We build assembly cells for small electrical goods and want an arm of our own to put in them, in place of bought ones.
We need a compact four-axis SCARA robot arm; our control cabinet already exists.

1. Reach 500 mm from the main axis and work in to 160 mm, over 120° to each side.
2. Carry up to 6 kg, gripper included. Lift it through 200 mm at 1 m/s, down to the level of the mounting face. Turn the tool 360° each way at 1,500°/s.
3. Make 50 picks a minute with 3 kg: 25 mm up, 300 mm across, 25 mm down, and back. Return to a taught point within 0.03 mm.
4. Bolt down with four M8 on a 150 mm square, or by the rear to two upright rails with M8, 150 mm apart across and 120 mm in height.
5. Our grippers clamp on a round 20 h7 shaft end, at least 25 mm long, with a flat and an 8 mm passage for air and wires.
6. Stay under 700 mm high with the tool raised, and under 22 kg.
7. Bring two 6 mm air lines, a signal line and a network line to the outer arm.
8. Run from the cabinet's 220 V AC servo drives and 24 V, through one 14 mm power cable and one 8 mm signal cable.
9. When power fails, the load must not drop, and a person must be able to free it. No homing run afterwards. Anything that runs flat is changed with the arm bolted down.
10. Dry, clean halls; IP20.
11. 1,000 a year, at a works cost of at most 2,800 euros without the cabinet. We are a machine builder: we cannot make gears, and final assembly is two fitters with hand tools.

## Design

## What the reach and the picks ask

The links are 225 and 275 mm. With the elbow at 150° the tool comes in to √(225² + 275² − 2·225·275·cos 30°) = 138 mm. Equal links would come in too, but the outer link must hold a row of motors. Between elbow motor and lift motor it has 33 mm; 25 mm less would leave 8 mm, and a motor plug needs 11.

I allow 8.2 kg for the outer arm, acting at 0.38 m from the shoulder, and 0.9 kg for the tool shaft. With the arm straight that is 8.2·0.38² + 0.9·0.5² = 1.4 kg m². The load adds 0.75 (3 kg) or 1.5 (6 kg).

A pick gives 0.4 s for 300 mm: 4·0.3/0.4² = 7.5 m/s², or 15 rad/s² at full reach. With 3 kg the shoulder needs 15·2.15 = 32 N m, and somewhat more for the inner arm and the motor's rotor.

## Shoulder and elbow without backlash

| Reducer | At 500 mm | Verdict |
|---|---|---|
| Planetary, 3 arcmin | 0.44 mm of play | fails 0.03 mm |
| Belt stages | no play, but 50:1 takes several large wheels | no room |
| Strain wave, 50:1, with its own crossed roller bearing | no play | chosen |

We cannot make gears, so the units are bought: size 25 at the shoulder, size 20 at the elbow. Their bearings carry the arms, which saves separate bearings and seats.

| Axis | Motor | Rated / peak | Speed | Motor speed |
|---|---|---|---|---|
| Shoulder | 400 W | 39 / 98 N m | 400°/s | 3,330 rpm |
| Elbow | 200 W | 24 / 56 N m | 600°/s | 5,000 rpm |
| Lift | 100 W | 133 / 400 N | 1,100 mm/s | 4,950 rpm |
| Roll | 100 W | 3 / 9 N m | 1,700°/s | 2,880 rpm |

The main axes' peak torques are limited by their reducers. With 6 kg at full reach the shoulder accelerates at 98/2.9 = 34 rad/s² at most. The elbow motor rides in the outer arm, directly on its reducer. A motor in the base would need a way up through the shoulder reducer, whose middle is filled by its own motor's shaft.

## Lift and roll on one shaft

A screw beside a splined shaft needs a second guide and a swivel between them. One hollow ball screw spline, 20 mm across with a 20 mm lead, does both jobs through two nuts, one above the other. Its length adds up: 31 mm of tool end, two 10 mm collars, 200 mm of travel, 3 mm spare at each end, and 195 mm over the two buffers; 452 mm in all.

Load and shaft weigh 6.9·9.81 = 68 N, against 133 N rated. The lift motor drives the upper nut 1.5:1 by belt.

The roll needs about 10:1. One stage from a 15-tooth, 5 mm pitch pinion would take a 150-tooth wheel, 239 mm across, in an arm 142 mm wide. A third strain wave unit is too slow: even at 30:1 its motor would have to run at 8,500 rpm. A planetary gearhead on the motor could replace one stage, but I leave it out for the cost aim. Two belt stages give 90/26 · 44/15 = 10.15:1 over a countershaft.

Turning the shaft in a held screw nut would lift it, so the lift motor follows the roll. Both at full speed take it to about 5,400 of its 6,000 rpm.

The weight puts 68·0.020/2π = 0.22 N m on the screw, or 0.14 N m on the lift motor; its brake holds 0.32. The same weight could screw the shaft down through the spline nut, so the roll motor has the same brake. A button on the outer arm frees both. If it had only the cabinet's 24 V, nobody could free a load, or a hand caught under it, with the cabinet dead. So the arm carries three 9 V blocks in series, which the button puts on the brakes when the 24 V is gone. Until then a relay on the brake board keeps them off, as their 27 V would feed the brakes ahead of the cabinet's 24 V, and every press would run them down. Both brakes take 2·6/24 = 0.5 A. With some 2 Ω in each block that leaves 27 − 0.5·6 = 24 V, and a minute uses 8 mAh of about 500. The blocks stand on edge in a holder with spring contacts, on a hatch under the outer arm, and are changed from below with the arm bolted down. They are tried once a year with the cabinet off, and renewed every three years.

## Lines over the arm, not through it

Both reducers have a motor on their axis, so nothing can pass through them. Hollow units with offset motors would open that way, at a higher price. A 33 mm conduit arches from behind the shoulder to a panel above the elbow, with a swivel fitting at each end. Its crown, about 597 mm up with the arm straight ahead, uses height that the shaft needs anyway.

## Stops that fit beside the conduit

Two steel posts stop the inner arm 1.5° beyond its range, on urethane pads. Peak torque presses with 98/0.123 = 800 N. A full-speed blow with 6 kg carries ½·2.9·7² = 71 J, which pads of this size cannot absorb. They are sized to spring back from about a third of that speed, 8 J. The elbow has a steel tee with two pads on the inner arm.

## Pieces at 1,000 a year

| Piece | Material | Process and what it asks |
|---|---|---|
| Base | A356 | gravity die with a sand core; 5.5 mm walls, draft, stock on machined faces |
| Outer arm frame | A356 | gravity die; open tray, 5 mm walls, posts drafted 2° |
| Inner arm | 6063-T6 | extruded, sawn, milled; one section, so the ends need caps |
| Cover | ABS V0 | injection moulded, 2.5 mm; feet bonded in, so the core draws |
| End caps, nut cover | ABS | injection moulded |
| Panels, legs, brackets | DC01 | laser cut, bent; all from 1.9 mm sheet |
| Adapters, nut housing, motor saddles, bridge | 6061-T6 | turned or milled |
| Large pulleys | 6061-T6 | turned from toothed bar |
| Stop posts; elbow stop | 42CrMo4; C45 | turned and milled; milled |
| Countershaft | C45 | turned, seats ground |

For the cost aim, the inner arm is an extrusion and not a third casting, and one saddle design serves both small motors.

Bought: motors with absolute encoders, reducers, spline set, belts, small pulleys, bearings, conduit and connectors.

## Two fitters, hand tools

The shaft, upper nut, housing and lift belt are built as one unit, because the screw nut must not leave its shaft. It is lowered through the spline nut. Each belt mount slides 5 mm in slots and is drawn back with a spring balance. The roll motor stands on the countershaft's bridge, so its first belt stays tight when the bridge moves.

The harness comes tested with its plugs on. Lines to the rear panel have loops, so the panel is plugged up 120 mm behind the base. Two lithium cells sit on the back of the name plate, which closes a hatch in the base's side. At 0.2 mA, one 2.4 Ah cell holds the encoders' count for 12,000 h, and the other holds it during a change. The lead of the brakes' battery is drawn up to the brake board before the cover goes on; its loop lets the hatch down 80 mm.

## Check against the brief

| Need | Verdict |
|---|---|
| Reach 500, in to 160 mm, ±120° | met: 500, 138 mm, ±132° |
| 6 kg | drives met: 68 N of the lift's rated 133 N; the life of ring bearings and spline nut to be worked out from their load ratings, and to be tested |
| 200 mm at 1 m/s, down to the mounting face | met: 1.1 m/s, to 23 mm below it |
| Roll ±360°, 1,500°/s | met: 1,700°/s |
| 50 picks a minute, 3 kg | to be tested; shoulder needs somewhat over 32 of 39 N m |
| Return within 0.03 mm | to be tested |
| Foot and rail bolts | foot met: 150 × 150 mm; rails open: they fit up to 27 mm wide, but wider ones meet the rear panel and need 5 mm packing strips, at most 27 mm wide, between them and the base, so the buyer must be asked their width |
| Shaft end | met: 31 mm long, 10 mm bore, flat; three shallow ball grooves run along it |
| Under 700 mm, 22 kg | met with the arm straight ahead: 629 mm, 19 kg; the conduit's crown rises as the shoulder turns, and its height there is to be tested |
| Air, signal, network | met: two 6 mm tubes and two 5 mm cables, to fittings on the top panel |
| Cabinet supply and cables | met: one 14 mm and one 8 mm cable, each in its own gland |
| Load held, freed by hand | met: the brake holds 2.2 times the load; the button frees it from the arm's own battery if the cabinet's 24 V fails too |
| No homing; cells and battery changed in place | met: one cell keeps the count while the other is changed; both hatches open with the arm bolted down |
| IP20 | to be tested |
| 2,800 euros | not costed; belts for the roll, the extruded arm and shared parts serve it, but bought parts, castings and labour must be priced before release |
| Two fitters | to be tested |

Trade-offs, and what stays open:
- A full-speed blow crushes the stop pads against their steel; pads, stops and reducers are then inspected and renewed. The controller must prevent it. This is still open: a damper that takes the 71 J, or a lower speed near the ends, has to be worked out before release.
- Outside the asked-for area the lowered shaft can meet the base, and the outer arm the conduit; the controller must keep them off, and its limits for this are yet to be worked out.
- Shoulder and elbow have no brakes, as weight does not load them.
- The nuts have no bellows, which suits only clean halls. Wipers aren't in the model yet; the spline set must be ordered with them.
- The conduit flexes with every swing; its life is to be tested.

design.py (build123d, millimetres) builds the pieces and their assembly, and ends with product, the parts list, where each made piece names the folder of its shop programs. Its other words: bodies: what moves as one, the first standing still; joins: how the copies of a body hold; joints: a tree, each at 0 in the pose drawn; stops: copies that meet at the end of a range; couples: gears, screws, belts and cables; cables: drawn only; order: each copy with the way it comes from, and how far; show: about six seconds of the product at work; stands: false if it is held, hung or bolted down; mounted: what a wall, door or bench holds; yearly: how many are made in a year; spec: the ratings, loads, sizes and flows of such a product; drives: what moves each axis; tools: tool points with their payload; unit: two parts of one bought reducer or screw; tolerances: datums, sizes and fits that matter, by piece. Part 1 of 5:

FILE: design.py
import functools
import math

from build123d import *


# ---- Axes. The shoulder stands on the origin, and the straight arm points along +x.
INNER_LENGTH, OUTER_LENGTH = 225, 275
SHOULDER_RANGE, ELBOW_RANGE, ROLL_RANGE = 132, 150, 360
STROKE, LIFT_UP, OVERTRAVEL, LEAD = 200, 6, 3, 20  # the buffers stand the overtravel beyond each end of the stroke
RATIO = 50  # both strain wave units
CLEAR = {2: 2.4, 3: 3.4, 4: 4.5, 5: 5.5, 6: 6.6, 8: 9}  # clearance holes
SINK = {3: 6.5, 4: 8, 5: 10, 6: 11, 8: 14}  # counterbores
THREAD = {3: 7.5, 4: 9, 5: 11}  # usual length of a blind thread
PITCH = {2: 0.4, 3: 0.5, 4: 0.7, 5: 0.8, 6: 1, 8: 1.25}
LEAD_IN = 0.5  # chamfer on pilots and seats
PILOT_PLAY = 0.03  # comes off each spigot's diameter
BEARING_GRIP, SEAT_PLAY = 0.005, 0.1
WASHER_M4, SPRING_WASHER_M4 = 0.8, 0.5
SHEET, SHEET_BEND = 1.9, 1.9  # 14 gauge steel, inner bend radius
CLINCH_HOLE, STANDOFF_HOLE = 5.4, 4.2
PIN_D, PIN_L, PIN_OUT, PIN_HOLE, PIN_HOLE_DEPTH = 3, 10, 4, 3.1, 5  # the dowel that clocks each adapter
KEY_L, KEYWAYS = 16, {5: (3, 2.3), 3: (1.8, 1.4)}  # DIN 6885 A; width: depth in the shaft and in the hub
MARK_W, MARK_DEPTH = 1.6, 1.5  # the grooves by which shoulder and elbow are zeroed
TIE_W, TIE_T, TIE_HEAD, TIE_PLAY = 4.8, 1.3, (5.6, 8, 7.9), 1  # cable ties

# ---- Base
BASE_H, BASE_R, BASE_DRAFT, BASE_WALL, BASE_EDGE = 183, 64.5, 1.2, 5.5, 4
BASE_REAR, FOOT_HALF, FOOT_T, FOOT_R = -163, 84, 17, 48  # the rear flange is as thick as the foot
FLANGE_CORNER, FOOT_BLEND, PAD_BLEND = 5, 1.2, 2.3
FOOT_HOLES = [(x, y) for x in (-132, 18) for y in (-75, 75)]  # 150 x 150, for M8
FOOT_DOWELS, DOWEL_D = [(-117, -75), (3, 75)], 6
WALL_HOLES = [(y, z) for y in (-75, 75) for z in (35.5, 155.5)]  # 150 x 120, for M8
WALL_DOWELS = [(75, 50.5), (-75, 140.5)]
WINDOW_W, WINDOW_H, WINDOW_R, PANEL_Z = 100, 140, 10, 95  # behind the panel
BASE_ROOM_REAR, BASE_ROOM_TOP, BASE_ROOM_EDGE = -152, 176, 4
STOCK, DIE_DRAFT = 1.5, 1  # on the castings' machined faces; along the base's pull
MOUTH_R, MOUTH_REAR, MOUTH_CORNER = 53, -140, 10  # opening in the foot
SOLE_R, SOLE_REAR, SOLE_CORNER, SOLE_DEPTH = 62.5, -150, 10, 5  # recess of the bottom plate
SOLE_SCREWS = [(x, y) for x in (-112, -6) for y in (-57.5, 57.5)]
NECK_D, NECK_TOP, NECK_BORE, NECK_SEAT = 104, 195, 87, 175  # the ring that carries the shoulder drive
NECK_PCD, NECK_THREAD, SHORT_THREAD = 95, 11.5, 7.5
ZERO_BOSS_R, ZERO_BOSS_TOP = 5, 188.5  # on the neck's left side
CONDUIT_X, PAD_TOP, PAD_W, PAD_L, STOP_PAD_X, STOP_PAD_W = -132, 186, 44, 102, -138, 26
STOP_ANGLE, STOP_REACH, STOP_FLANK, STOP_LEAN = 133.5, 123, 60.5, 7  # where the arm's flank lies flat on a buffer: its angle, along it, across it, and its lean
STOP_D, STOP_NOSE, STOP_H, STOP_ROOT_R = 18, 3.5, 15, 1.5  # a solid post; from its axis to the flat for the buffer; height over the pad
STOP_BUFFER_T, STOP_BUFFER_H = 11, 13  # urethane, at its top edge
STOP_SUNK, STOP_BOSS_R, STOP_BOSS_Z = 27, 16, 156  # each post stands in a bore, in a solid corner under the roof
STOP_FLAT, STOP_FLAT_H, STOP_SCREW_L, LINTEL_Z = 8, 16, 12, 171  # its set screw comes through the wall over the window, onto a flat
PLATE_X, PLATE_Z, PLATE_L, PLATE_H, PLATE_T = -67, 41.5, 74, 44, 0.91  # name plate
PLATE_SCREWS = [(u, v) for u in (-32, 32) for v in (-18.5, 18.5)]
HATCH_L, HATCH_H, HATCH_R = 60, 37, 4  # behind the name plate, which carries the encoders' cells
CELL_D, CELL_L, CELL_Z = 14.5, 50.5, 8.5  # ER14505, size AA
HOLDER_L, HOLDER_W, HOLDER_H, HOLDER_PITCH = 57, 16.8, 12, 17

# ---- Rear panel, seen from behind: u to the right, v up
PANEL_W, PANEL_H, PANEL_R = 123, 165, 5
PANEL_SCREWS = [(u, v) for u in (-56.5, 56.5) for v in (-77.5, 0, 77.5)]
PANEL_COLUMN = 27.5
GLAND_AT = [(-PANEL_COLUMN, -45), (PANEL_COLUMN, -45)]
REAR_AIR_AT = [(-PANEL_COLUMN, 5), (PANEL_COLUMN, 5)]
SIGNAL_AT, NETWORK_AT = (-PANEL_COLUMN, 44.5), (PANEL_COLUMN, 44.5)
GLAND_THREAD, AIR_THREAD, NETWORK_THREAD, SIGNAL_BARREL, CONDUIT_THREAD = 32, 14, 22, 15, 36
SIGNAL_FLANGE, SIGNAL_PITCH, PANEL_PLAY = 24, 18, 0.3
GLAND_H, GLAND_BORE, AIR_DEPTH, SIGNAL_FLANGE_T, SOCKET_DEPTH, SWITCH_DEPTH = 26, 22, 17, 1.5, 14, 15
LOCK_NUTS = {12: (15, 2.5), 14: (17, 4), 22: (26, 3), 32: (36, 4), 36: (42, 5)}  # thread: across flats, height
BRACKET_SIDES, BRACKET_FOOT, BRACKET_WEB, BRACKET_FACE, BRACKET_DEPTH = (-20, 34), -20, 28, -17, 60  # connector bracket, from the power gland
HARNESS_THREAD, BRANCH_THREAD, BRANCH_X, COUPLING_H, COUPLED_L = 22, 12, 24, 10, 30  # its sockets, for the outer arm and for the shoulder
SIGNAL_SCREWS = [(SIGNAL_AT[0] + u * SIGNAL_PITCH / 2, SIGNAL_AT[1] + v * SIGNAL_PITCH / 2) for u in (-1, 1) for v in (-1, 1)]

# ---- Battery board on the bottom plate
BOARD_X, BOARD_L, BOARD_W, BOARD_T, BOARD_R, BOARD_LIFT = -42, 60, 76, 1.6, 3, 8
BOARD_HOLES, BOARD_HOLE_D = [(u, v) for u in (-26, 26) for v in (-34, 34)], 3.2
TRUNK_PLUG, ENCODER_PLUGS, CELL_PLUGS = (21, 0), [(-3, -13), (8, -13), (8, 13), (-3, 13)], [(-24, -22), (-24, 22)]

# ---- Behind the rear panel
EARTH_FACE, EARTH_LUG_SIDE, EARTH_LUG_TOP, EARTH_SPOT = -148, 9, 38, 12.7  # a lug on the window's sill; its face is masked from the paint
EARTH_AT, TERMINAL_T, TERMINAL_L = [(16, 32), (36, 32)], 0.8, 17
ANCHOR_SUNK, ANCHOR_TOP, ANCHOR_SHELF, ANCHOR_END, ANCHOR_W, ANCHOR_PLAY = 4.5, 175.5, 162.5, 133, 27, 4  # the tie bracket under the conduit, and its pocket
ANCHOR_SCREWS, ANCHOR_TIES = (-8, 8), (151, 140)

# ---- Servo motors: flange, corner circle, bolt circle, screw, pilot, shaft, its length, key, its middle, flange thickness, rotor, brake's length
FRAME_60 = dict(side=60, corner=80, pcd=70, screw=5, pilot=50, shaft=14, out=30, key=5, key_z=20, ear=7, rotor=33, brake=0, holes=(45, 135, 225, 315))
FRAME_40 = dict(side=40, corner=54, pcd=46, screw=4, pilot=30, shaft=8, out=25, key=3, key_z=15.5, ear=5, rotor=21, brake=26, holes=(45, 225))
LENGTH_400W, LENGTH_200W, LENGTH_100W = 88, 68, 52  # without brake and encoder
ENCODER_L, MOTOR_PILOT_H, SOCKET_H, SOCKET_BACK = 22, 2.5, 2, 14
PLUG_L, PLUG_H, PLUG_NOSE, PLUG_SEAT, PLUG_KEY = 16, 9, 13, 5, 2
# width, pitch of the screws, and a tongue that enters neither of the other two sockets
PLUG_SIZES = {"Motor": dict(width=20, pitch=15, tongue=(6, 8)), "Encoder": dict(width=17, pitch=12, tongue=(8, 6)), "Brake": dict(width=14, pitch=9, tongue=(10, 3))}

# ---- Strain wave units: circular spline, its bolt circle, teeth, outer ring, its bolt circle, output pilot, height, screw
SIZE_25 = dict(spline=85, spline_pcd=77, teeth=63.5, ring=110, ring_pcd=102, pilot=88, height=34, screw=4, seals=(66, 91))
SIZE_20 = dict(spline=70, spline_pcd=62, teeth=51, ring=90, ring_pcd=84, pilot=70, height=29, screw=3, seals=(53, 73))
SPLINE_ANGLES = [a * 22.5 for a in range(16) if a % 4 != 2]  # the motor's corners take the other four places
RING_ANGLES = range(15, 360, 30)
OUTPUT_PILOT_H, RING_START, CORD, CORD_GROOVE, REDUCER_THREAD = 2.5, 8, 1.5, 1.15, 11
ADAPTER_T, ADAPTER_RIM, ADAPTER_SINK, PILOT_SEAL_W = 16, 3, 4.5, 1.9
SHOULDER_ADAPTER_D, ELBOW_ADAPTER_D, ADAPTER_LAND, ADAPTER_RELIEF = 102, 88, 10, 0.6
ELBOW_PCD, ELBOW_ANGLES = 78, [a + b for a in range(0, 360, 90) for b in (-12, 12)]
WASHER_D, WASHER_T, WASHER_PCD, WASHER_ANGLES = 34, 4, 25, (60, 180, 300)

# ---- Inner arm
ARM_Z, ARM_H, ARM_HALF, ARM_BARREL, ARM_EDGE = 220, 61, 59, 2.5, 3
ARM_REAR, ARM_FRONT = -70.5, 281
ARM_FLOOR, ARM_SIDE, ARM_ROOM_R, ARM_SEAT = 9, 5.5, 8, 22  # walls and the two machined seats
ARM_PILOT_DEPTH, ARM_SINK_PLAY, SHOULDER_HOLE, ELBOW_HOLE = 3, 0.2, 112, 97
CAP_SCREWS, CAP_THREAD = [(y, z) for y in (-54, 54) for z in (-24.5, 24.5)], 9.5
CAP_DEPTH, CAP_RIM, CAP_WALL, CAP_SEAT, CAP_NOTCH, CAP_RIB_PITCH = 20, 7, 2.5, 4, 9, 40
BLOCK_X, BLOCK_L, BLOCK_W, BLOCK_H, BLOCK_R = 155, 28, 27, 8.5, 2  # elbow stop, over its two buffers
BLOCK_RIB, BLOCK_FOOT, BLOCK_SUNK = 7, 5, 4  # a solid rib on a foot, which is sunk in the arm
BLOCK_SCREWS, BLOCK_ACCESS = [(0, -8.5), (0, 8.5)], 10  # from inside the arm, through holes in its underside
ARM_MARKS = [((0, ARM_HALF), -1), ((INNER_LENGTH, ELBOW_HOLE / 2 + 2), 1)]  # the zero grooves, under the arm and on it
ARM_MARK_L = 10

# ---- Outer arm. Its origin lies on the elbow axis, level with the cover's lower edge.
SEAM_Z = 300
TAIL_X, TAIL_R, NOSE_X, NOSE_R, FLANK_R = 4, 68, 266.5, 59, 1300  # the plan: four tangent arcs
FRAME_TOP, FRAME_BOTTOM, FRAME_INSET, FRAME_DRAFT, FRAME_WALL, FRAME_EDGE = 3, -39.5, 3.1, 3, 5, 8
HUB_D, HUB_BOTTOM, HUB_SEAT, HUB_WINDOW, HUB_WINDOW_R, HUB_SPOT = 94, -59.5, -31, 63, 10, 92  # the elbow boss
LUG_R, LUG_ANGLE, LUG_BOTTOM = 74, 151.5, -48  # at that angle of the elbow the lug's side lies flat on a buffer
POINTER_R, POINTER_W = 53, 3  # the elbow's zero rib, on the left of its boss
SNOUT_D, SNOUT_BOTTOM, SNOUT_SEAT, SNOUT_POCKET, SNOUT_PILOT, BELT_GATE = 75, -50, -30, 75, 76, 70
HUB_FLARE, SNOUT_FLARE = (-49, 7.5), (-46, 4.5)  # where each boss begins to flare into the belly, and how far
ROOM_FRONT, HUB_PAD_FRONT, SNOUT_PILOT_DEPTH, SPIGOT_H = 250, 54, 5, 3
POST_D, POST_Y, LEG_POST_Y, BRIDGE_POSTS_X, RIBS_X, RIB_T, RIB_TOP = 12, 52, 55, (128, 204), (100, 170), 5, -25
FRAME_THREAD, TOOL_THREAD = 12, 8
LEG_POSTS_X, FRAME_EARTH = (-6, 40), (58, -55)
FIXTURE_HOLES, FIXTURE_HOLE_D = [(87, 0), (200, 0)], 5  # by which the casting is screwed down for machining
HOUSING_SCREWS = [(x, s * y) for x, y in ((20, 38), (-16, 44)) for s in (-1, 1)]
TOOL_HOLES, TOOL_SPOT_D, TOOL_SPOT_Z = [(206, s * 55) for s in (-1, 1)], 7.5, -37.5  # M4, for the user's valves or camera
COVER_WALL, COVER_DRAFT, COVER_STEP, COVER_EDGE, CREASE_R = 2.5, 2.8, 1.6, 6, 3
COVER_LIP, COVER_LIP_H = 1.5, 5.3  # the rim is thinner where it laps the frame
RIM_SCREWS = [(x, s * y) for x, y in ((100, 57), (245, 48)) for s in (-1, 1)]  # from below, into the cover's feet
RIM_HOLE, RIM_SEAT = 5, -30
BRASS_D, BRASS_L, BRASS_FLANGE, BRASS_FLANGE_T = 5, 8, 7.5, 0.8  # the insert's flange lies between its boss and the frame, so that the plastic carries no preload
RIM_FOOT_W, RIM_FOOT_H, RIM_FOOT_T, RIM_BOSS_D, RIM_BOSS_H, RIM_GUSSET = 28, 20, 2.8, 12.6, 9, 2  # each is solvent-bonded to the wall, between two ribs
RIM_RIB, RIM_RIB_L, RIM_PLAY = 1.2, 40, 0.1
RIM_FOOT_Z = FRAME_TOP + BRASS_FLANGE_T
# the crown: x, height in the middle, and how far it has fallen at the sides
CROWN = [(-70, 134, 2), (-30, 144.5, 2), (10, 154.5, 2), (50, 159.5, 3), (90, 159.5, 4), (130, 155, 7), (170, 145.5, 11), (210, 130.5, 17), (250, 108.5, 26), (290, 74, 38), (330, 20, 50)]
CROWN_HALF = 76
CREASE = [(-70, 109), (-26, 116.5), (5, 121), (36, 122), (67, 119), (98, 107.5), (129, 89.5), (160, 69.5), (191, 52), (222, 39.5), (253, 31.5), (284, 27), (332, 22.5)]
CHIMNEY_D, CHIMNEY_TOP, CHIMNEY_HOLE, CHIMNEY_BLEND = 55, 121, 45, 5
NUT_COVER_H, NUT_COVER_FLANGE, NUT_COVER_NECK, NUT_COVER_BLEND, NUT_COVER_WALL = 28, 6, 45, 12, 1.6  # the collar passes through the neck
NUT_COVER_PCD, NUT_COVER_ANGLES, NUT_COVER_SEAT = 64, (30, 150, 270), 3.5

# ---- Top panel: its origin lies under the conduit, and it rises toward the nose
DECK_X, DECK_Z, DECK_TILT = -7.5, 138.5, 8.5
DECK_REAR, DECK_FRONT, DECK_HALF = -36, 104, 44
WELL_REAR, WELL_FRONT, WELL_HALF, WELL_LEDGE = -33, 101, 39, 9  # the cover's recess over it
DECK_HOLE, DECK_SCREW_Y, COVER_SCREWS_U, DECK_SCREWS_U = 5, 34.5, (8, 80), (28, 60)
TOP_AIR_AT, TOP_SOCKET_AT = [(38, -13), (38, 13)], [(61, -13), (61, 13)]
LAMP_AT, BUTTON_AT, SMALL_THREAD = (82, -16), (82, 16), 12
LEG_Y, LEG_FOOT, LEG_FLANGE, LEG_MARGIN = 44, 61, 27.5, 8
LEG_WINDOW = (20, 42, 30, 40)  # middle and size
WING_TOP, WING_BOTTOM, WING_END, WING_TIES = -13, -41, 17, (-21, -32)  # the right leg's wing, to which the harness is tied under the conduit
LEAD_TIE_AT, LEAD_BUNDLE_D = (60, 100), 10.5  # the roll motor's three leads and the earth are tied to its web too

# ---- Brake board on the left leg
BRAKE_BOARD_AT, BRAKE_BOARD_L, BRAKE_BOARD_W = (26, 92), 50, 34
BRAKE_BOARD_HOLES = [(u, v) for u in (-21, 21) for v in (-13, 13)]
SUPPLY_PLUG, PANEL_PLUG, BRAKE_PLUGS, BATTERY_PLUG = (-10, 4), (9, 4), [(-10, -9), (1, -9)], (12, -9)
LEG_STANDOFFS = [(BRAKE_BOARD_AT[0] + u, BRAKE_BOARD_AT[1] + v) for u, v in BRAKE_BOARD_HOLES]

# ---- Battery hatch under the outer arm, between two ribs; its blocks free the brakes when the cabinet is dead
BELLY_X, BELLY_L, BELLY_W, BELLY_R = 135, 61, 63, 4
BELLY_PLATE_L, BELLY_PLATE_W, BELLY_PLATE_R = 71, 88, 5
BELLY_SCREWS = [(u, v) for u in (-24, 24) for v in (-38, 38)]
BATTERY_L, BATTERY_W, BATTERY_H, BATTERY_ROWS = 48.5, 17.5, 26.5, (-19, 0, 19)  # 6LR61, on edge
TRAY_L, TRAY_W, TRAY_H, TRAY_FLOOR = 57, 59, 22, 2

# ---- Ball screw spline, 20 x 20
SHAFT_D, SHAFT_BORE, SHAFT_L, SHAFT_TIP, STUB_L = 20, 10, 452, 171, 31
NUT_SEAT, NUT_FLANGE, NUT_FLANGE_T, NUT_RING_L, NUT_PCD, NUT_BODY = 56, 72, 6, 21, 64, 43.5
SPLINE_NUT_L, SPLINE_NUT_TAIL, SPLINE_NUT_PCD, SPLINE_FACE = 63, 36, 36, -12
SCREW_NUT_L, SCREW_NUT_TAIL, SCREW_NUT_PCD, SCREW_FACE = 49, 39, 31, 15.5
NUT_THREAD = 9
SIX, SIX_TURNED = range(0, 360, 60), range(30, 360, 60)
BALL_ROWS, BALL_R = (0, 120, 240), 1.5
COLLAR_D, COLLAR_T, COLLAR_SLIT, COLLAR_SCREW_R, COLLAR_SEAT, COLLAR_SINK_D = 40, 10, 1.2, 14.8, 5, 7.5
RING_WIRE, RING_GAP, RING_GROOVE_R, RING_Z, RING_PLAY = 2, 4, 1.1, 3, 0.2  # DIN 7993 A20, that far under the shaft's top
BUFFER_D, BUFFER_BORE, BUFFER_T = 36, 22, 4
HOUSING_TOP, HOUSING_ROOM, HOUSING_ROOM_TOP, HOUSING_FOOT_T, HOUSING_EAR_R = 35, 65, 21, 6, 5.5
TUBE_D, TUBE_BORE, TUBE_FLANGE_T, TUBE_LIP, TUBE_FLAT = 44, 40.5, 4, 3, 23
TUBE_Z = HOUSING_TOP + NUT_FLANGE_T
TUBE_H = SHAFT_TIP + SHAFT_L - COLLAR_T - (STROKE - LIFT_UP + OVERTRAVEL) - BUFFER_T - SEAM_Z - TUBE_Z

# ---- Belt drives: pitch, width, belt teeth, driven teeth, driving teeth, height
LIFT_BELT = dict(pitch=5, width=9, teeth=107, large=36, small=24, z=7.5)
ROLL_BELT = dict(pitch=5, width=15, teeth=65, large=44, small=15, z=-10)
MOTOR_BELT = dict(pitch=3, width=9, teeth=103, large=90, small=26, z=29.5)
# HTD 5M and 3M: from the cords to the land and to the back; depth, radius and edge radius of a pulley's groove and of the belt's tooth
HTD = {5: dict(land=0.572, back=1.168, groove=(2.16, 1.52, 0.45), tooth=(2.06, 1.49, 0.43)),
       3: dict(land=0.381, back=0.85, groove=(1.28, 0.89, 0.28), tooth=(1.17, 0.87, 0.26))}
# the three small pulleys, which are bought with flanges and a keyway
LIFT_PINION = dict(belt=LIFT_BELT, face=11, rim=42, rim_t=1.5, hub=0, hub_l=0, bore=8, screw=4, screw_l=8)
MOTOR_PINION = dict(belt=MOTOR_BELT, face=10.3, rim=28, rim_t=1.2, hub=18, hub_l=6, bore=8, screw=3, screw_l=4)
ROLL_PINION = dict(belt=ROLL_BELT, face=17, rim=28, rim_t=1.5, hub=0, hub_l=0, bore=10, screw=0)
PULLEY_FACE, PULLEY_BORE, PULLEY_HEAD_ROOM, SPLINE_RECESS, SCREW_RECESS, SCREW_PULLEY_SEAT = 17, 22, 5.5, 47, 42, 3
WHEEL_Z, WHEEL_FACE, WHEEL_BELL, WHEEL_BELL_H, WHEEL_HUB, WHEEL_HUB_L, WHEEL_HOLES_PCD, WHEEL_HOLE = 24, 11, 60, 10.5, 22, 20, 41, 12
WHEEL_WEB, WHEEL_WEB_TOP = 68, 14.5  # the web stands above the rim, which runs under the roll motor's saddle
SLOT_TRAVEL, SLOT_W, MOUNT_FOOT_T = 5, 5, 6  # each mount slides on four screws to tighten its belt
SADDLE_L, SADDLE_H, SADDLE_T, SADDLE_GAP, SADDLE_W, SADDLE_FEET = 44, 19.5, 6, 50, 60, 86
SADDLE_THROAT, SADDLE_MOUTH = 24, 66  # the channel widens toward both ends, as the belt does
SADDLE_SCREWS = [(x, y) for x in (-15, 15) for y in (-36, 36)]
BRIDGE_REAR, BRIDGE_DECK, BRIDGE_TOP, BRIDGE_CHANNEL, BRIDGE_CHANNEL_TOP, BRIDGE_FEET, BRIDGE_WINDOW = -82, 22.5, 29, 62, 15, 117, 34
BRIDGE_CORNER = 12  # cut off the rear of each foot, which slides past a boss of the cover
BOSS_L, BOSS_W, BOSS_R, RETAINER_PITCH = 46, 34, 10, 37  # round the countershaft's bearings
BEARING_BORE, BEARING_D, BEARING_W, BEARING_LIP, BEARING_COLLAR, BEARING_CLEAR, BEARING_INNER = 12, 28, 8, 2, 15, 24, 17.1  # 6001
BEARING_BALL, BEARING_RACE = 4.76, 0.4  # its balls, and how deep they run in the inner ring
WAVE_D, WAVE_BORE, WAVE_T, WAVE_H = 27.6, 23, 0.3, 1.4  # the washer that preloads both bearings with 40 N; 3.4 high when free
JOURNAL_D, JOURNAL_PLAY, JOURNAL_KEY, JOURNAL_SHORT = 10, 0.01, 3, 0.5  # each journal ends short of its pulley's face, so that the end screw clamps it
SEAT_LEAD, SEAT_LEAD_L, HUB_LEAD = 0.1, 0.3, 0.3  # the lead-ins of the bearing seats and of the large pulley's bore are small, so that its hub bears on a flat shoulder
END_WASHER_D, END_WASHER_T = 15, 3  # stiff enough to span a pulley's bore

# ---- Conduit
CONDUIT_D, FITTING_D, FITTING_H, FITTING_BORE, FITTING_HEX, FITTING_HEX_Z = 33, 43.5, 49, 28, 42, (4.5, 14.5)
FITTING_THREAD_L, FITTING_MOUTH_R, CONDUIT_END, BUNDLE_D = 9, 2, 22, 21
CONDUIT_ARCH = [("inner arm", 64, 580, 92)]  # x, z, and the lean from upright
CONDUIT_RISE, CONDUIT_FALL, CABLE_BEND = 420, 49, 3.1  # where the arch springs, above the floor and the top panel; bend radius in diameters


def circle_of(pcd, angles, x=0):
    """Points on a bolt circle."""
    return [(x + pcd / 2 * math.cos(math.radians(a)), pcd / 2 * math.sin(math.radians(a))) for a in angles]


def lane(d, angle, pcd=None):
    """A line's diameter, and its place in the bundle: at the outside, or in the core."""
    return d, circle_of(pcd or BUNDLE_D - d, [angle])[0]


CORE_PCD = 5.2
CONDUIT_LINES = {
    "left air": lane(6, 24), "signals": lane(5, 66), "roll encoder": lane(4.5, 101), "lift encoder": lane(4.5, 133), "lift power": lane(5.5, 170),
    "elbow power": lane(5.5, 212), "roll power": lane(5.5, 254), "network": lane(5, 294), "right air": lane(6, 336),
    "arm earth": lane(2.5, 0, CORE_PCD), "elbow encoder": lane(4.5, 120, CORE_PCD), "brake": lane(4, 250, CORE_PCD),
}
LEAD_LINES = {line: lane(d, angle, LEAD_BUNDLE_D - d)[1] for line, d, angle in (("roll power", 5.5, 275), ("roll brake", 3, 5), ("roll encoder", 4.5, 85), ("arm earth", 2.5, 180))}
SIGNAL_TRUNK_D, POWER_TRUNK_D = 8, 14  # the two cables from the cabinet


def pitch_radius(belt, wheel):
    return belt[wheel] * belt["pitch"] / (2 * math.pi)


def centres(belt):
    """The distance between the pulleys at which the belt is taut."""
    large, small = pitch_radius(belt, "large"), pitch_radius(belt, "small")
    distance = belt["teeth"] * belt["pitch"] / 2
    for _ in range(30):
        lean = math.asin((large - small) / distance)
        distance = (belt["teeth"] * belt["pitch"] - large * (math.pi + 2 * lean) - small * (math.pi - 2 * lean)) / (2 * math.cos(lean))
    return distance


def flank_centre():
    """The centre of the arc on the outer arm's left flank, which touches the circles of tail and nose."""
    a, b = FLANK_R - TAIL_R, FLANK_R - NOSE_R
    x = (TAIL_X + NOSE_X) / 2 - (b * b - a * a) / (2 * (NOSE_X - TAIL_X))
    return Vector(x, -math.sqrt(a * a - (x - TAIL_X) ** 2))


LIFT_X = OUTER_LENGTH - centres(LIFT_BELT)
COUNTER_X = OUTER_LENGTH - centres(ROLL_BELT)
ROLL_X = COUNTER_X - centres(MOTOR_BELT)
LEG_POSTS = [(x, s * LEG_POST_Y) for x in LEG_POSTS_X for s in (-1, 1)]
SADDLE_POSTS = [(round(LIFT_X) + x, y) for x, y in SADDLE_SCREWS]
BRIDGE_POSTS = [(x, s * POST_Y) for x in BRIDGE_POSTS_X for s in (-1, 1)]
BRIDGE_SLOTS = [(x - COUNTER_X, y) for x, y in BRIDGE_POSTS]
DECK_THREADS = [(ROLL_X - COUNTER_X + x, y) for x, y in SADDLE_SCREWS]
STOPS = [Rot(0, 0, s * STOP_ANGLE) * Pos(STOP_REACH, s * (STOP_FLANK + STOP_BUFFER_T + STOP_NOSE), PAD_TOP) * Rot(0, 0, -s * 90) for s in (-1, 1)]  # x points at the arm
STOP_AT = [tuple(stop.position)[:2] for stop in STOPS]
NAME_PLATE = Location((PLATE_X, -BASE_R + (PLATE_Z - FOOT_T) * math.tan(math.radians(BASE_DRAFT)), PLATE_Z), (90 - BASE_DRAFT, 0, 0))
REAR = Location(Plane((BASE_REAR, 0, PANEL_Z), x_dir=(0, -1, 0), z_dir=(-1, 0, 0)))
STOP_SCREWS = [Pos(x - STOP_FLAT - STOP_SCREW_L, y, LINTEL_Z) * Rot(0, -90, 0) for x, y in STOP_AT]
ANCHOR_X = BASE_REAR + ANCHOR_SUNK
DECK = Location((DECK_X, 0, DECK_Z), (0, -DECK_TILT, 0))
FLIP = Rot(180, 0, 0)
UP = (Align.CENTER, Align.CENTER, Align.MIN)
DOWN = (Align.CENTER, Align.CENTER, Align.MAX)


# ================================================================ Shared features
def tan(degrees):
    return math.tan(math.radians(degrees))


def drill_depth(d, thread):
    """How deep the tap drill goes for a blind thread of that length."""
    return thread + 2 * PITCH[d]


def at_level(points, z):
    return [(x, y, z) for x, y in points]


def tapped(d, thread=None):
    """A blind tapped hole, from z = 0 down: the thread at its major diameter, then the tap drill's end and point."""
    thread = thread or THREAD[d]
    core, depth = (d - PITCH[d]) / 2, drill_depth(d, thread)
    return turned((0, 0), (d / 2, 0), (d / 2, -thread), (core, -thread), (core, -depth), (0, -depth - core * tan(20)))


def turned(*profile):
    """A profile of (radius, z) revolved about z."""
    with BuildPart() as body:
        with BuildSketch(Plane.XZ):
            Polygon(*profile, align=None)
        revolve(axis=Axis.Z)
    return body.part


def bore(d, z0, z1, lead=0):
    """A bore from its mouth at z0 to z1, with a lead-in."""
    way = math.copysign(lead, z1 - z0)
    return turned((0, z0), *([(d / 2 + lead, z0), (d / 2, z0 + way)] if lead else [(d / 2, z0)]), (d / 2, z1), (0, z1))


def pin_hole(d, depth):
    """A blind drilled hole, from z = 0 down."""
    return turned((0, 0), (d / 2, 0), (d / 2, -depth), (0, -depth - d / 2 * tan(20)))


def zero_mark(length):
    """A groove along y, from z = 0 down."""
    with BuildPart() as groove:
        with BuildSketch():
            SlotOverall(length, MARK_W, rotation=90)
        extrude(amount=-MARK_DEPTH)
    return groove.part


def parallel_key(width):
    """DIN 6885 A, along z; its underside lies on x = 0."""
    with BuildPart() as key:
        with BuildSketch(Plane.YZ):
            SlotOverall(KEY_L, width, rotation=90)
        extrude(amount=width)
    return key.part


def key_seat(shaft, width, z):
    return Pos(shaft / 2 - KEYWAYS[width][0], 0, z)


def hub_keyway(shaft, width):
    with BuildPart() as keyway:
        Box(shaft / 2 + KEYWAYS[width][1], width, 100, align=(Align.MIN, Align.CENTER, Align.CENTER))
    return keyway.part


def keyhole(radius, rear, corner=0):
    """The base's plan: round about the shoulder axis, square at the rear."""
    with BuildSketch() as plan:
        with BuildLine():
            Polyline((0, radius), (rear, radius), (rear, -radius), (0, -radius))
            ThreePointArc((0, -radius), (radius, 0), (0, radius))
        make_face()
        if corner:
            fillet(plan.vertices().group_by(Axis.X)[0], corner)
    return plan.sketch


def arm_plan(inset):
    """The outer arm's plan, drawn in from the cover's lower edge."""
    centre = flank_centre()
    tail, nose = (centre + (Vector(end, 0) - centre).normalized() * (FLANK_R - inset) for end in (TAIL_X, NOSE_X))
    widest = centre + Vector(0, FLANK_R - inset)
    across = lambda p: Vector(p.X, -p.Y)
    with BuildSketch() as plan:
        with BuildLine():
            ThreePointArc(nose, widest, tail)
            ThreePointArc(tail, (TAIL_X - TAIL_R + inset, 0), across(tail))
            ThreePointArc(across(tail), across(widest), across(nose))
            ThreePointArc(across(nose), (NOSE_X + NOSE_R - inset, 0), nose)
        make_face()
    return plan.sketch


def drafted(sketch, z0, z1, draft):
    """A sketch raised or sunk from z0 to z1, narrowing as it goes."""
    with BuildPart() as body:
        with BuildSketch(Plane.XY.offset(min(z0, z1))):
            add(sketch)
        extrude(amount=abs(z1 - z0), taper=draft)
        if z1 < z0:
            mirror(about=Plane.XY.offset((z0 + z1) / 2), mode=Mode.REPLACE)
    return body.part


# ================================================================ Base
@functools.cache
def base_outside():
    """The base as the die shapes it, parted on the middle plane, with stock under the foot and behind the flange."""
    fall = FOOT_HALF * tan(DIE_DRAFT)
    rear, front, low, high = BASE_REAR - STOCK - fall, BASE_R + fall, -STOCK - fall, BASE_H + STOCK + fall
    with BuildPart() as flanges:
        with BuildSketch(Plane.XZ):
            Polygon((rear, low), (front, low), (front, FOOT_T + fall), (BASE_REAR + FOOT_T + fall, FOOT_T + fall),
                    (BASE_REAR + FOOT_T + fall, high), (rear, high), align=None)
        extrude(amount=FOOT_HALF, taper=DIE_DRAFT)
        side = flanges.faces().sort_by(Axis.Y)[0].edges()
        fillet(side.sort_by(Axis.Z)[-1], FLANGE_CORNER)
        fillet(flanges.edges().group_by(Axis.Y)[0].sort_by(Axis.X)[-1], FOOT_R)
        mirror(about=Plane.XZ)
    with BuildPart() as outside:
        add(drafted(keyhole(BASE_R + FOOT_T * tan(BASE_DRAFT), BASE_REAR), 0, BASE_H + 0.5, BASE_DRAFT))
        fillet(outside.edges().group_by(Axis.Z)[-1], BASE_EDGE)
        add(flanges.part)
        fillet(outside.edges(Select.NEW), FOOT_BLEND)
    return outside.part


@functools.cache
def base_room():
    """The sand core's share of the base: the room, the mouth in the foot, the window behind the panel and the cells' hatch, less the stops' bosses and the earth lug."""
    with BuildPart() as room:
        add(drafted(keyhole(BASE_R - BASE_WALL, BASE_ROOM_REAR - 2, 2 * BASE_ROOM_EDGE), FOOT_T, BASE_ROOM_TOP, BASE_DRAFT))
        fillet(room.edges().group_by(Axis.Z)[-1] + room.edges().group_by(Axis.Z)[0], BASE_ROOM_EDGE)
        with BuildSketch(Plane.XY.offset(-20)):
            add(keyhole(MOUTH_R, MOUTH_REAR, MOUTH_CORNER))
        extrude(amount=20 + FOOT_T + 1)
        with BuildSketch(Plane(REAR).offset(20)):
            RectangleRounded(WINDOW_W, WINDOW_H, WINDOW_R)
        extrude(amount=-20 - FOOT_T - 4)
        with BuildSketch(Plane(NAME_PLATE)):
            RectangleRounded(HATCH_L, HATCH_H, HATCH_R)
        extrude(amount=2 * BASE_WALL, both=True)
        with BuildSketch(Plane.XY.offset(STOP_BOSS_Z)):  # each boss fills its corner, out to both walls
            with Locations(*[(x - STOP_BOSS_R, y + math.copysign(STOP_BOSS_R, y)) for x, y in STOP_AT]):
                RectangleRounded(4 * STOP_BOSS_R, 4 * STOP_BOSS_R, STOP_BOSS_R)
        extrude(amount=BASE_H - STOP_BOSS_Z, mode=Mode.SUBTRACT)
        with BuildSketch(Plane.XZ.offset(-EARTH_LUG_SIDE)):
            sill, face = PANEL_Z - WINDOW_H / 2, EARTH_FACE - STOCK
            Polygon((BASE_REAR, FOOT_T), (MOUTH_REAR, FOOT_T), (MOUTH_REAR, EARTH_LUG_TOP), (face, EARTH_LUG_TOP), (face, sill), (BASE_REAR, sill), align=None)
        extrude(amount=BASE_R, dir=(0, 1, 0), mode=Mode.SUBTRACT)
    return room.part


def pad_plan():
    """The pad under the conduit and the two stops."""
    with BuildSketch() as plan:
        with Locations((CONDUIT_X, 0)):
            Circle(PAD_W / 2)
        with Locations((STOP_PAD_X, 0)):
            SlotOverall(PAD_L, STOP_PAD_W, rotation=90)
        fillet([v for v in plan.vertices() if abs(v.Y) < PAD_W / 2 and abs(v.Y) > 1], 10)
    return plan.sketch


def earth_spot():
    """The machined face of the earth lug, open at its free end."""
    y, z = EARTH_AT[1]
    with BuildSketch(Plane.YZ.offset(EARTH_FACE)) as spot:
        with Locations((y / 2, z)):
            SlotCenterToCenter(y, EARTH_SPOT)
    return spot.sketch


def anchor_pocket():
    """The tie bracket and its screws' heads lie in it, behind the panel."""
    with BuildSketch(Plane.YZ.offset(ANCHOR_X)) as pocket:
        with Locations((0, ANCHOR_TOP + 0.5)):
            RectangleRounded(ANCHOR_W + 2 * ANCHOR_PLAY, ANCHOR_TOP - STOP_BOSS_Z, ANCHOR_PLAY, align=(Align.CENTER, Align.MAX))
    return pocket.sketch


def neck_plan():
    """The neck's foot, with the boss that carries the shoulder's zero mark."""
    with BuildSketch() as plan:
        Circle(NECK_D / 2)
        with Locations((0, NECK_D / 2)):
            Circle(ZERO_BOSS_R)
        fillet([v for v in plan.vertices() if v.Y > 0 and abs(v.X) < ZERO_BOSS_R - 0.001], 10)
    return plan.sketch


def make_base():
    with BuildPart() as base:
        add(base_outside())
        with Locations((BASE_REAR, 0, 0)):  # foot, rear face and top are machined
            Box(400, 400, BASE_H, align=(Align.MIN, Align.CENTER, Align.MIN), mode=Mode.INTERSECT)
        with BuildSketch(Plane.XY.offset(BASE_H)):
            add(pad_plan())
        extrude(amount=PAD_TOP - BASE_H)
        fillet(base.faces().filter_by(Axis.Z).sort_by(Axis.Z)[-2].inner_wires()[0].edges(), PAD_BLEND)
        add(base_room(), mode=Mode.SUBTRACT)
        add(bore(NECK_D, NECK_SEAT, BASE_H))
        with BuildSketch(Plane.XY.offset(BASE_H)):
            add(neck_plan())
        extrude(amount=ZERO_BOSS_TOP - BASE_H)
        add(bore(NECK_D, ZERO_BOSS_TOP, NECK_TOP))
        with Locations((0, NECK_D / 2 + ZERO_BOSS_R, ZERO_BOSS_TOP)):
            add(zero_mark(ZERO_BOSS_R), mode=Mode.SUBTRACT)
        add(bore(NECK_BORE, NECK_TOP, NECK_SEAT, LEAD_IN), mode=Mode.SUBTRACT)
        with Locations(*at_level(circle_of(NECK_PCD, RING_ANGLES), NECK_SEAT)):
            Cylinder(CLEAR[4] / 2, NECK_TOP - NECK_SEAT, align=UP, mode=Mode.SUBTRACT)
        with Locations((NECK_PCD / 2, 0, NECK_TOP)):
            add(pin_hole(PIN_HOLE, PIN_HOLE_DEPTH), mode=Mode.SUBTRACT)
        with Locations((CONDUIT_X, 0, PAD_TOP)):  # M36 x 1.5
            Cylinder(CONDUIT_THREAD / 2, PAD_TOP - BASE_ROOM_TOP + BASE_ROOM_EDGE, align=DOWN, mode=Mode.SUBTRACT)
        with Locations(*STOPS):
            add(bore(STOP_D, 0, -STOP_SUNK, LEAD_IN), mode=Mode.SUBTRACT)
        with Locations(*[Pos(x, y, LINTEL_Z) * Rot(0, -90, 0) for x, y in STOP_AT]):  # M6
            Cylinder(3, STOP_AT[0][0] - BASE_REAR, align=UP, mode=Mode.SUBTRACT)
        extrude(earth_spot(), amount=2 * STOCK, dir=(-1, 0, 0), mode=Mode.SUBTRACT)
        extrude(anchor_pocket(), amount=ANCHOR_SUNK, dir=(-1, 0, 0), mode=Mode.SUBTRACT)
        with Locations(*[Pos(EARTH_FACE, y, z) * Rot(0, 90, 0) for y, z in EARTH_AT], *[Pos(ANCHOR_X, y, LINTEL_Z) * Rot(0, 90, 0) for y in ANCHOR_SCREWS]):  # M4
            Cylinder(2, THREAD[4], align=UP, mode=Mode.SUBTRACT)
        with BuildSketch():  # recess for the bottom plate
            add(keyhole(SOLE_R, SOLE_REAR, SOLE_CORNER))
        extrude(amount=SOLE_DEPTH, mode=Mode.SUBTRACT)
        with Locations(*[Pos(x, y, SOLE_DEPTH) * FLIP for x, y in SOLE_SCREWS], *[REAR * Pos(u, v) for u, v in PANEL_SCREWS]):
            add(tapped(4, SHORT_THREAD), mode=Mode.SUBTRACT)
        for holes, wall_holes, d in ((FOOT_HOLES, WALL_HOLES, CLEAR[8]), (FOOT_DOWELS, WALL_DOWELS, DOWEL_D)):
            with Locations(*[Pos(x, y) for x, y in holes], *[Pos(BASE_REAR, y, z) * Rot(0, 90, 0) for y, z in wall_holes]):
                Cylinder(d / 2, FOOT_T + 2, align=UP, mode=Mode.SUBTRACT)
        with Locations(*[NAME_PLATE * Pos(u, v) for u, v in PLATE_SCREWS]):  # M2
            Cylinder(1, BASE_WALL + 2, align=DOWN, mode=Mode.SUBTRACT)
    return base.part


def bottom_plate_flat():
    with BuildSketch() as flat:
        add(keyhole(SOLE_R - 0.5, SOLE_REAR + 0.5, SOLE_CORNER))
        with Locations(*SOLE_SCREWS):
            Circle(CLEAR[4] / 2, mode=Mode.SUBTRACT)
        with Locations(*[(BOARD_X + u, v) for u, v in BOARD_HOLES]):
            Circle(STANDOFF_HOLE / 2, mode=Mode.SUBTRACT)
    return flat.sketch


def make_bottom_plate():
    with BuildPart() as plate:
        extrude(bottom_plate_flat(), amount=SHEET)
    return plate.part


def rear_panel_flat():
    with BuildSketch() as flat:
        RectangleRounded(PANEL_W, PANEL_H, PANEL_R)
        with Locations(*PANEL_SCREWS):
            Circle(CLEAR[4] / 2, mode=Mode.SUBTRACT)
        for places, thread in ((GLAND_AT, GLAND_THREAD), (REAR_AIR_AT, AIR_THREAD), ([SIGNAL_AT], SIGNAL_BARREL), ([NETWORK_AT], NETWORK_THREAD)):
            with Locations(*places):
                Circle((thread + PANEL_PLAY) / 2, mode=Mode.SUBTRACT)
    return flat.sketch


def make_rear_panel():
    with BuildPart() as panel:
        extrude(rear_panel_flat(), amount=SHEET)
        with Locations(*SIGNAL_SCREWS):  # M2
            Cylinder(1, SHEET, align=UP, mode=Mode.SUBTRACT)
    return panel.part


def name_plate_flat():
    with BuildSketch() as flat:
        RectangleRounded(PLATE_L, PLATE_H, 3)
        with Locations(*PLATE_SCREWS):
            Circle(CLEAR[2] / 2, mode=Mode.SUBTRACT)
    return flat.sketch


def make_name_plate():
    with BuildPart() as plate:
        extrude(name_plate_flat(), amount=PLATE_T)
    return plate.part


def make_connector_bracket():
    """A channel whose foot is clamped under the power gland's nut; z points into the base. Its face carries the two power sockets."""
    r, (left, right) = SHEET_BEND + SHEET, BRACKET_SIDES
    with BuildPart() as bracket:
        with BuildSketch(Plane.YZ.offset(left)):
            add(bent_edge((BRACKET_WEB, 0), 1, BRACKET_FOOT))
            add(bent_edge((BRACKET_WEB, BRACKET_DEPTH), -1, BRACKET_FACE))
            with Locations((BRACKET_WEB - SHEET / 2, BRACKET_DEPTH / 2)):
                Rectangle(SHEET, BRACKET_DEPTH - 2 * r)
        extrude(amount=right - left, dir=(1, 0, 0))
        for x, z, thread in ((0, SHEET, GLAND_THREAD), (0, BRACKET_DEPTH, HARNESS_THREAD), (BRANCH_X, BRACKET_DEPTH, BRANCH_THREAD)):
            with Locations((x, 0, z)):
                Cylinder((thread + PANEL_PLAY) / 2, SHEET, align=DOWN, mode=Mode.SUBTRACT)
    return bracket.part


def tie_slots(bundle):
    """The two slots by which a tie takes a bundle that runs along y."""
    with BuildSketch() as pair:
        with GridLocations(bundle + TIE_T + TIE_PLAY, 0, 2, 1):
            Rectangle(TIE_T + TIE_PLAY, TIE_W + TIE_PLAY)
    return pair.sketch


def tie_notches():
    """The same for the tie bracket's tongue, open at its edges."""
    with BuildSketch() as pair:
        Rectangle(2 * ANCHOR_W, TIE_W + TIE_PLAY)
        Rectangle(BUNDLE_D, ANCHOR_W, mode=Mode.SUBTRACT)
    return pair.sketch


TONGUE_X = CONDUIT_X - BUNDLE_D / 2


def make_tie_bracket():
    """It hangs from the wall over the window, and its tongue lies against the harness under the conduit."""
    middle = (ANCHOR_X + TONGUE_X - SHEET) / 2
    with BuildPart() as bracket:
        with BuildSketch(Plane.XZ):
            for x, z, way, end in ((ANCHOR_X - SHEET, ANCHOR_SHELF - SHEET, 1, ANCHOR_TOP), (TONGUE_X, ANCHOR_SHELF, -1, ANCHOR_END)):
                add(bent_edge((x, z), way, middle))
                start = z + way * (SHEET_BEND + SHEET)
                with Locations((x + way * SHEET / 2, (start + end) / 2)):
                    Rectangle(SHEET, abs(end - start))
        extrude(amount=ANCHOR_W / 2, both=True)
        with BuildSketch(Plane.YZ.offset(ANCHOR_X - SHEET)):
            with Locations(*[(y, LINTEL_Z) for y in ANCHOR_SCREWS]):
                Circle(CLEAR[4] / 2)
            with Locations(*[(0, z) for z in ANCHOR_TIES]):
                add(tie_notches())
        extrude(amount=TONGUE_X - ANCHOR_X + SHEET, mode=Mode.SUBTRACT)
    return bracket.part


def bare_board(length, width, holes):
    with BuildPart() as board:
        with BuildSketch():
            RectangleRounded(length, width, BOARD_R)
            with Locations(*holes):
                Circle(BOARD_HOLE_D / 2, mode=Mode.SUBTRACT)
        extrude(amount=BOARD_T)
    return board.part


def make_battery_board():
    return bare_board(BOARD_L, BOARD_W, BOARD_HOLES)


def make_brake_board():
    return bare_board(BRAKE_BOARD_L, BRAKE_BOARD_W, BRAKE_BOARD_HOLES)


STOP_FLATS = [s * (270 - STOP_ANGLE) for s in (-1, 1)]  # one faces the rear on the left post, the other on the right


def stop_profile():
    r, c = (STOP_D - PILOT_PLAY) / 2, LEAD_IN
    return [(r - c, STOP_H), (r, STOP_H - c), (r, c - STOP_SUNK), (r - c, -STOP_SUNK)]


def make_stop_post():
    """It leaves its bore at z = 0, and its flat faces +x."""
    with BuildPart() as post:
        add(turned((0, STOP_H), *stop_profile(), (0, -STOP_SUNK)))
        with BuildSketch(Plane.XZ):
            with Locations((STOP_NOSE, 0)):
                RectangleRounded(STOP_D, 2 * STOP_H, STOP_ROOT_R, align=Align.MIN)
        extrude(amount=STOP_D, both=True, mode=Mode.SUBTRACT)
        with Locations(*[Rot(0, 0, a) * Pos(STOP_FLAT, 0, -STOP_SUNK) for a in STOP_FLATS]):
            Box(STOP_D, STOP_D, STOP_FLAT_H, align=(Align.MIN, Align.CENTER, Align.MIN), mode=Mode.SUBTRACT)
    return post.part


def make_stop_buffer():
    """It hangs from z = 0, with its back on x = 0. Its face leans as the arm's flank does."""
    with BuildPart() as pad:
        with BuildSketch(Plane.XZ):
            Polygon((0, 0), (0, -STOP_BUFFER_H), (STOP_BUFFER_T + STOP_BUFFER_H * tan(STOP_LEAN), -STOP_BUFFER_H), (STOP_BUFFER_T, 0), align=None)
        extrude(amount=STOP_D / 2, both=True)
    return pad.part


# ================================================================ Shoulder and elbow drives
def adapter_profile(size, outside, spigot):
    """From the motor's face up the outside, over the rim round the circular spline, and down the bore that takes the motor's pilot and its O-ring."""
    pilot, rim, top, c = FRAME_60["pilot"] / 2, size["spline"] / 2, ADAPTER_T + ADAPTER_RIM, LEAD_IN
    r, step = (spigot - PILOT_PLAY) / 2, SPIGOT_H if outside > spigot else ADAPTER_LAND
    skin = [(r - c, 0), (r, c), (r, step), (outside / 2, step), (outside / 2, top)]
    mouth = [(pilot, CORD_GROOVE + 0.3), (pilot + 0.3, CORD_GROOVE), (pilot + PILOT_SEAL_W, CORD_GROOVE), (pilot + PILOT_SEAL_W, 0)]
    return [*skin, (rim + c, top), (rim, top - c), (rim, ADAPTER_T), (pilot, ADAPTER_T), *mouth]


def motor_adapter(size, outside, spigot):
    with BuildPart() as adapter:
        add(turned(*adapter_profile(size, outside, spigot)))
        with Locations(*circle_of(size["spline_pcd"], SPLINE_ANGLES)):
            Cylinder(CLEAR[size["screw"]] / 2, ADAPTER_T, align=UP, mode=Mode.SUBTRACT)
            Cylinder(SINK[size["screw"]] / 2, ADAPTER_SINK, align=UP, mode=Mode.SUBTRACT)
        with Locations(*[Pos(x, y) * FLIP for x, y in circle_of(FRAME_60["pcd"], FRAME_60["holes"])]):
            add(tapped(5), mode=Mode.SUBTRACT)
    return adapter.part


SHOULDER_PIN, ELBOW_PIN = Pos(NECK_PCD / 2, 0, SPIGOT_H) * FLIP, Pos(ELBOW_PCD / 2, 0) * FLIP

def make_shoulder_adapter():
    with BuildPart() as adapter:
        add(motor_adapter(SIZE_25, SHOULDER_ADAPTER_D, NECK_BORE))
        with Locations(*[Pos(x, y, SPIGOT_H) * FLIP for x, y in circle_of(NECK_PCD, RING_ANGLES)]):
            add(tapped(4, NECK_THREAD), mode=Mode.SUBTRACT)
        with Locations(SHOULDER_PIN):
            add(pin_hole(PIN_D, PIN_L - PIN_OUT + 1), mode=Mode.SUBTRACT)
    return adapter.part


def make_elbow_adapter():
    with BuildPart() as adapter:
        add(motor_adapter(SIZE_20, ELBOW_ADAPTER_D - ADAPTER_RELIEF, ELBOW_ADAPTER_D))
        with Locations(*[Pos(x, y) * FLIP for x, y in circle_of(ELBOW_PCD, ELBOW_ANGLES)]):
            add(tapped(5), mode=Mode.SUBTRACT)
        with Locations(ELBOW_PIN):
            add(pin_hole(PIN_D, PIN_L - PIN_OUT + 1), mode=Mode.SUBTRACT)
    return adapter.part


def make_wave_generator_washer():
    with BuildPart() as washer:
        Cylinder(WASHER_D / 2, WASHER_T, align=UP)
        chamfer(washer.edges().group_by(Axis.Z)[-1], LEAD_IN)
        Cylinder(CLEAR[4] / 2, WASHER_T, align=UP, mode=Mode.SUBTRACT)
        with Locations(*circle_of(WASHER_PCD, WASHER_ANGLES)):
            Cylinder(CLEAR[3] / 2, WASHER_T, align=UP, mode=Mode.SUBTRACT)
    return washer.part


# ================================================================ Inner arm
def barrel(half, height, bulge, corner):
    """A section with flat top and bottom and barrelled sides."""
    with BuildSketch() as section:
        with BuildLine():
            ThreePointArc((half, -height / 2), (half + bulge, 0), (half, height / 2))
            Line((half, height / 2), (-half, height / 2))
            ThreePointArc((-half, height / 2), (-half - bulge, 0), (-half, -height / 2))
            Line((-half, -height / 2), (half, -height / 2))
        make_face()
        fillet(section.vertices(), corner)
    return section.sketch


def arm_section():
    with BuildSketch() as section:
        add(barrel(ARM_HALF, ARM_H, ARM_BARREL, ARM_EDGE))
        add(barrel(ARM_HALF + ARM_BARREL / 2 - ARM_SIDE, ARM_H - 2 * ARM_FLOOR, ARM_BARREL / 2, ARM_ROOM_R), mode=Mode.SUBTRACT)
    return section.sketch


def block_pocket():
    """The elbow stop is sunk in it, so that its screws carry no shear."""
    with BuildSketch() as pocket:
        with Locations((BLOCK_X, 0)):
            RectangleRounded(BLOCK_L + SEAT_PLAY, BLOCK_W + SEAT_PLAY, BLOCK_R)
    return pocket.sketch


def make_inner_arm():
    with BuildPart() as arm:
        with BuildSketch(Plane.YZ.offset(ARM_REAR)):
            add(arm_section())
        extrude(amount=ARM_FRONT - ARM_REAR)
        # the shoulder reducer is sunk in from below, the elbow reducer from above
        for x, way, size, hole in ((0, 1, SIZE_25, SHOULDER_HOLE), (INNER_LENGTH, -1, SIZE_20, ELBOW_HOLE)):
            with Locations((x, 0)):
                add(bore(hole, -way * ARM_H / 2, way * ARM_SEAT, LEAD_IN), mode=Mode.SUBTRACT)
                add(bore(size["pilot"], way * ARM_SEAT, way * (ARM_SEAT + ARM_PILOT_DEPTH), LEAD_IN), mode=Mode.SUBTRACT)
            with Locations(*circle_of(size["ring_pcd"], RING_ANGLES, x)):
                add(bore(CLEAR[size["screw"]], way * ARM_H / 2, way * ARM_SEAT), mode=Mode.SUBTRACT)
                add(bore(SINK[size["screw"]], way * ARM_H / 2, way * (ARM_H / 2 - size["screw"] - ARM_SINK_PLAY)), mode=Mode.SUBTRACT)
        with BuildSketch(Plane.XY.offset(ARM_H / 2)):
            add(block_pocket())
        extrude(amount=-BLOCK_SUNK, mode=Mode.SUBTRACT)
        with Locations(*[(BLOCK_X + x, y) for x, y in BLOCK_SCREWS]):
            Cylinder(CLEAR[5] / 2, ARM_H / 2, align=UP, mode=Mode.SUBTRACT)
            Cylinder(BLOCK_ACCESS / 2, ARM_H / 2, align=DOWN, mode=Mode.SUBTRACT)
        with Locations(*[Pos(x, y, way * ARM_H / 2) * Rot(90 - way * 90, 0, 0) for (x, y), way in ARM_MARKS]):
            add(zero_mark(ARM_MARK_L), mode=Mode.SUBTRACT)
        with Locations(*[Pos(x, y, z) * Rot(0, turn, 0) for x, turn in ((ARM_REAR, -90), (ARM_FRONT, 90)) for y, z in CAP_SCREWS]):
            add(tapped(4, CAP_THREAD), mode=Mode.SUBTRACT)
    return arm.part


@functools.cache
def cap_form(wall):
    """The end cap as a solid, or the room inside it. It lies on the arm's end at z = 0."""
    half = ARM_HALF + ARM_BARREL
    with BuildPart() as form:
        add(drafted(barrel(ARM_HALF - wall, ARM_H - 2 * wall, ARM_BARREL, ARM_EDGE), 0, CAP_DEPTH + 1, 1))
        with BuildSketch(Plane.XZ):
            with BuildLine():
                ThreePointArc((half, CAP_RIM - wall), (0, CAP_DEPTH - wall), (-half, CAP_RIM - wall))
                Polyline((-half, CAP_RIM - wall), (-half - 1, -1), (half + 1, -1), (half, CAP_RIM - wall))
            make_face()
        extrude(amount=ARM_H, both=True, mode=Mode.INTERSECT)
        if not wall:
            fillet(form.faces().filter_by(GeomType.CYLINDER).sort_by(SortBy.AREA)[-1].edges(), 1.5)
    return form.part


def cap_corner(x, y, d):
    """The outline of a screw's notch, open toward the side."""
    with BuildSketch() as corner:
        with Locations((x + math.copysign(10, x), y)):
            SlotCenterToCenter(20, d)
    return corner.sketch


@functools.cache
def cap_room():
    with BuildPart() as room:
        add(cap_form(CAP_WALL))
        for x, y in CAP_SCREWS:
            add(drafted(cap_corner(x, y, CAP_NOTCH + 2 * CAP_WALL - 1), CAP_DEPTH, -1, 1), mode=Mode.SUBTRACT)
        for x in (-CAP_RIB_PITCH / 2, CAP_RIB_PITCH / 2):
            with BuildSketch(Plane.XZ):
                Polygon((x - 0.55, -1), (x + 0.55, -1), (x + 0.8, CAP_DEPTH), (x - 0.8, CAP_DEPTH), align=None)
            extrude(amount=ARM_H, both=True, mode=Mode.SUBTRACT)
    return room.part


@functools.cache
def cap_openings():
    with BuildPart() as openings:
        for x, y in CAP_SCREWS:
            add(drafted(cap_corner(x, y, CAP_NOTCH + 0.5), CAP_DEPTH, CAP_SEAT, 1))
        with Locations(*CAP_SCREWS):
            Cone(CLEAR[4] / 2, CLEAR[4] / 2 + 0.1, CAP_SEAT, align=UP)
    return openings.part


def make_end_cap():
    with BuildPart() as cap:
        add(cap_form(0))
        add(cap_room(), mode=Mode.SUBTRACT)
        add(cap_openings(), mode=Mode.SUBTRACT)
    return cap.part


BLOCK_BUFFER_T, BLOCK_BUFFER_H = (BLOCK_W - BLOCK_RIB) / 2, BLOCK_SUNK + BLOCK_H - BLOCK_FOOT


def make_elbow_stop():
    with BuildPart() as block:
        with BuildSketch():
            RectangleRounded(BLOCK_L, BLOCK_W, BLOCK_R)
            with Locations(*BLOCK_SCREWS):  # M5
                Circle(2.5, mode=Mode.SUBTRACT)
        extrude(amount=BLOCK_FOOT)
        Box(BLOCK_L, BLOCK_RIB, BLOCK_SUNK + BLOCK_H, align=UP)
    return block.part


def make_elbow_buffer():
    with BuildPart() as pad:
        Box(BLOCK_L, BLOCK_BUFFER_T, BLOCK_BUFFER_H, align=UP)
    return pad.part


# ================================================================ Outer arm frame
def flared_boss(d, bottom, shoulder, flare):
    """A round boss under the frame that flares into its belly from the shoulder up."""
    r, belly, top = d / 2, FRAME_BOTTOM + 0.5, FRAME_BOTTOM + FRAME_WALL - 0.5
    with BuildPart() as boss:
        with BuildSketch(Plane.XZ):
            with BuildLine():
                Polyline((r + flare, belly), (r + flare + 1.5, top), (0, top), (0, bottom), (r - (shoulder - bottom) * tan(2), bottom), (r, shoulder))
                TangentArc((r, shoulder), (r + flare, belly), tangent=(tan(2), 1))
            make_face()
        revolve(axis=Axis.Z)
    return boss.part


@functools.cache
def frame_outside():
    """The frame as the die shapes it, with stock on its top and under both bosses."""
    with BuildPart() as outside:
        add(drafted(arm_plan(FRAME_INSET), FRAME_TOP + STOCK, FRAME_BOTTOM, FRAME_DRAFT))
        fillet(outside.edges().group_by(Axis.Z)[0], FRAME_EDGE)
        add(flared_boss(HUB_D, HUB_BOTTOM - STOCK, *HUB_FLARE))
        with Locations((OUTER_LENGTH, 0)):
            add(flared_boss(SNOUT_D, SNOUT_BOTTOM - STOCK, *SNOUT_FLARE))
        with BuildSketch(mode=Mode.PRIVATE) as lug:  # meets the stop on the inner arm
            apex, spread = BLOCK_W / 2 / math.sin(math.radians(LUG_ANGLE)), LUG_R * tan(180 - LUG_ANGLE)
            Polygon((apex, 0), (apex + LUG_R, -spread), (apex + LUG_R, spread), align=None)
            Circle(LUG_R, mode=Mode.INTERSECT)
            fillet([v for v in lug.vertices() if abs(v.Y) > 1], 2)
        with BuildSketch(mode=Mode.PRIVATE) as pointer:
            with Locations((0, POINTER_R - 5)):
                SlotOverall(10, POINTER_W, rotation=90)
        for rib in (lug, pointer):
            add(drafted(rib.sketch, FRAME_BOTTOM + 1, LUG_BOTTOM, 2))
    return outside.part
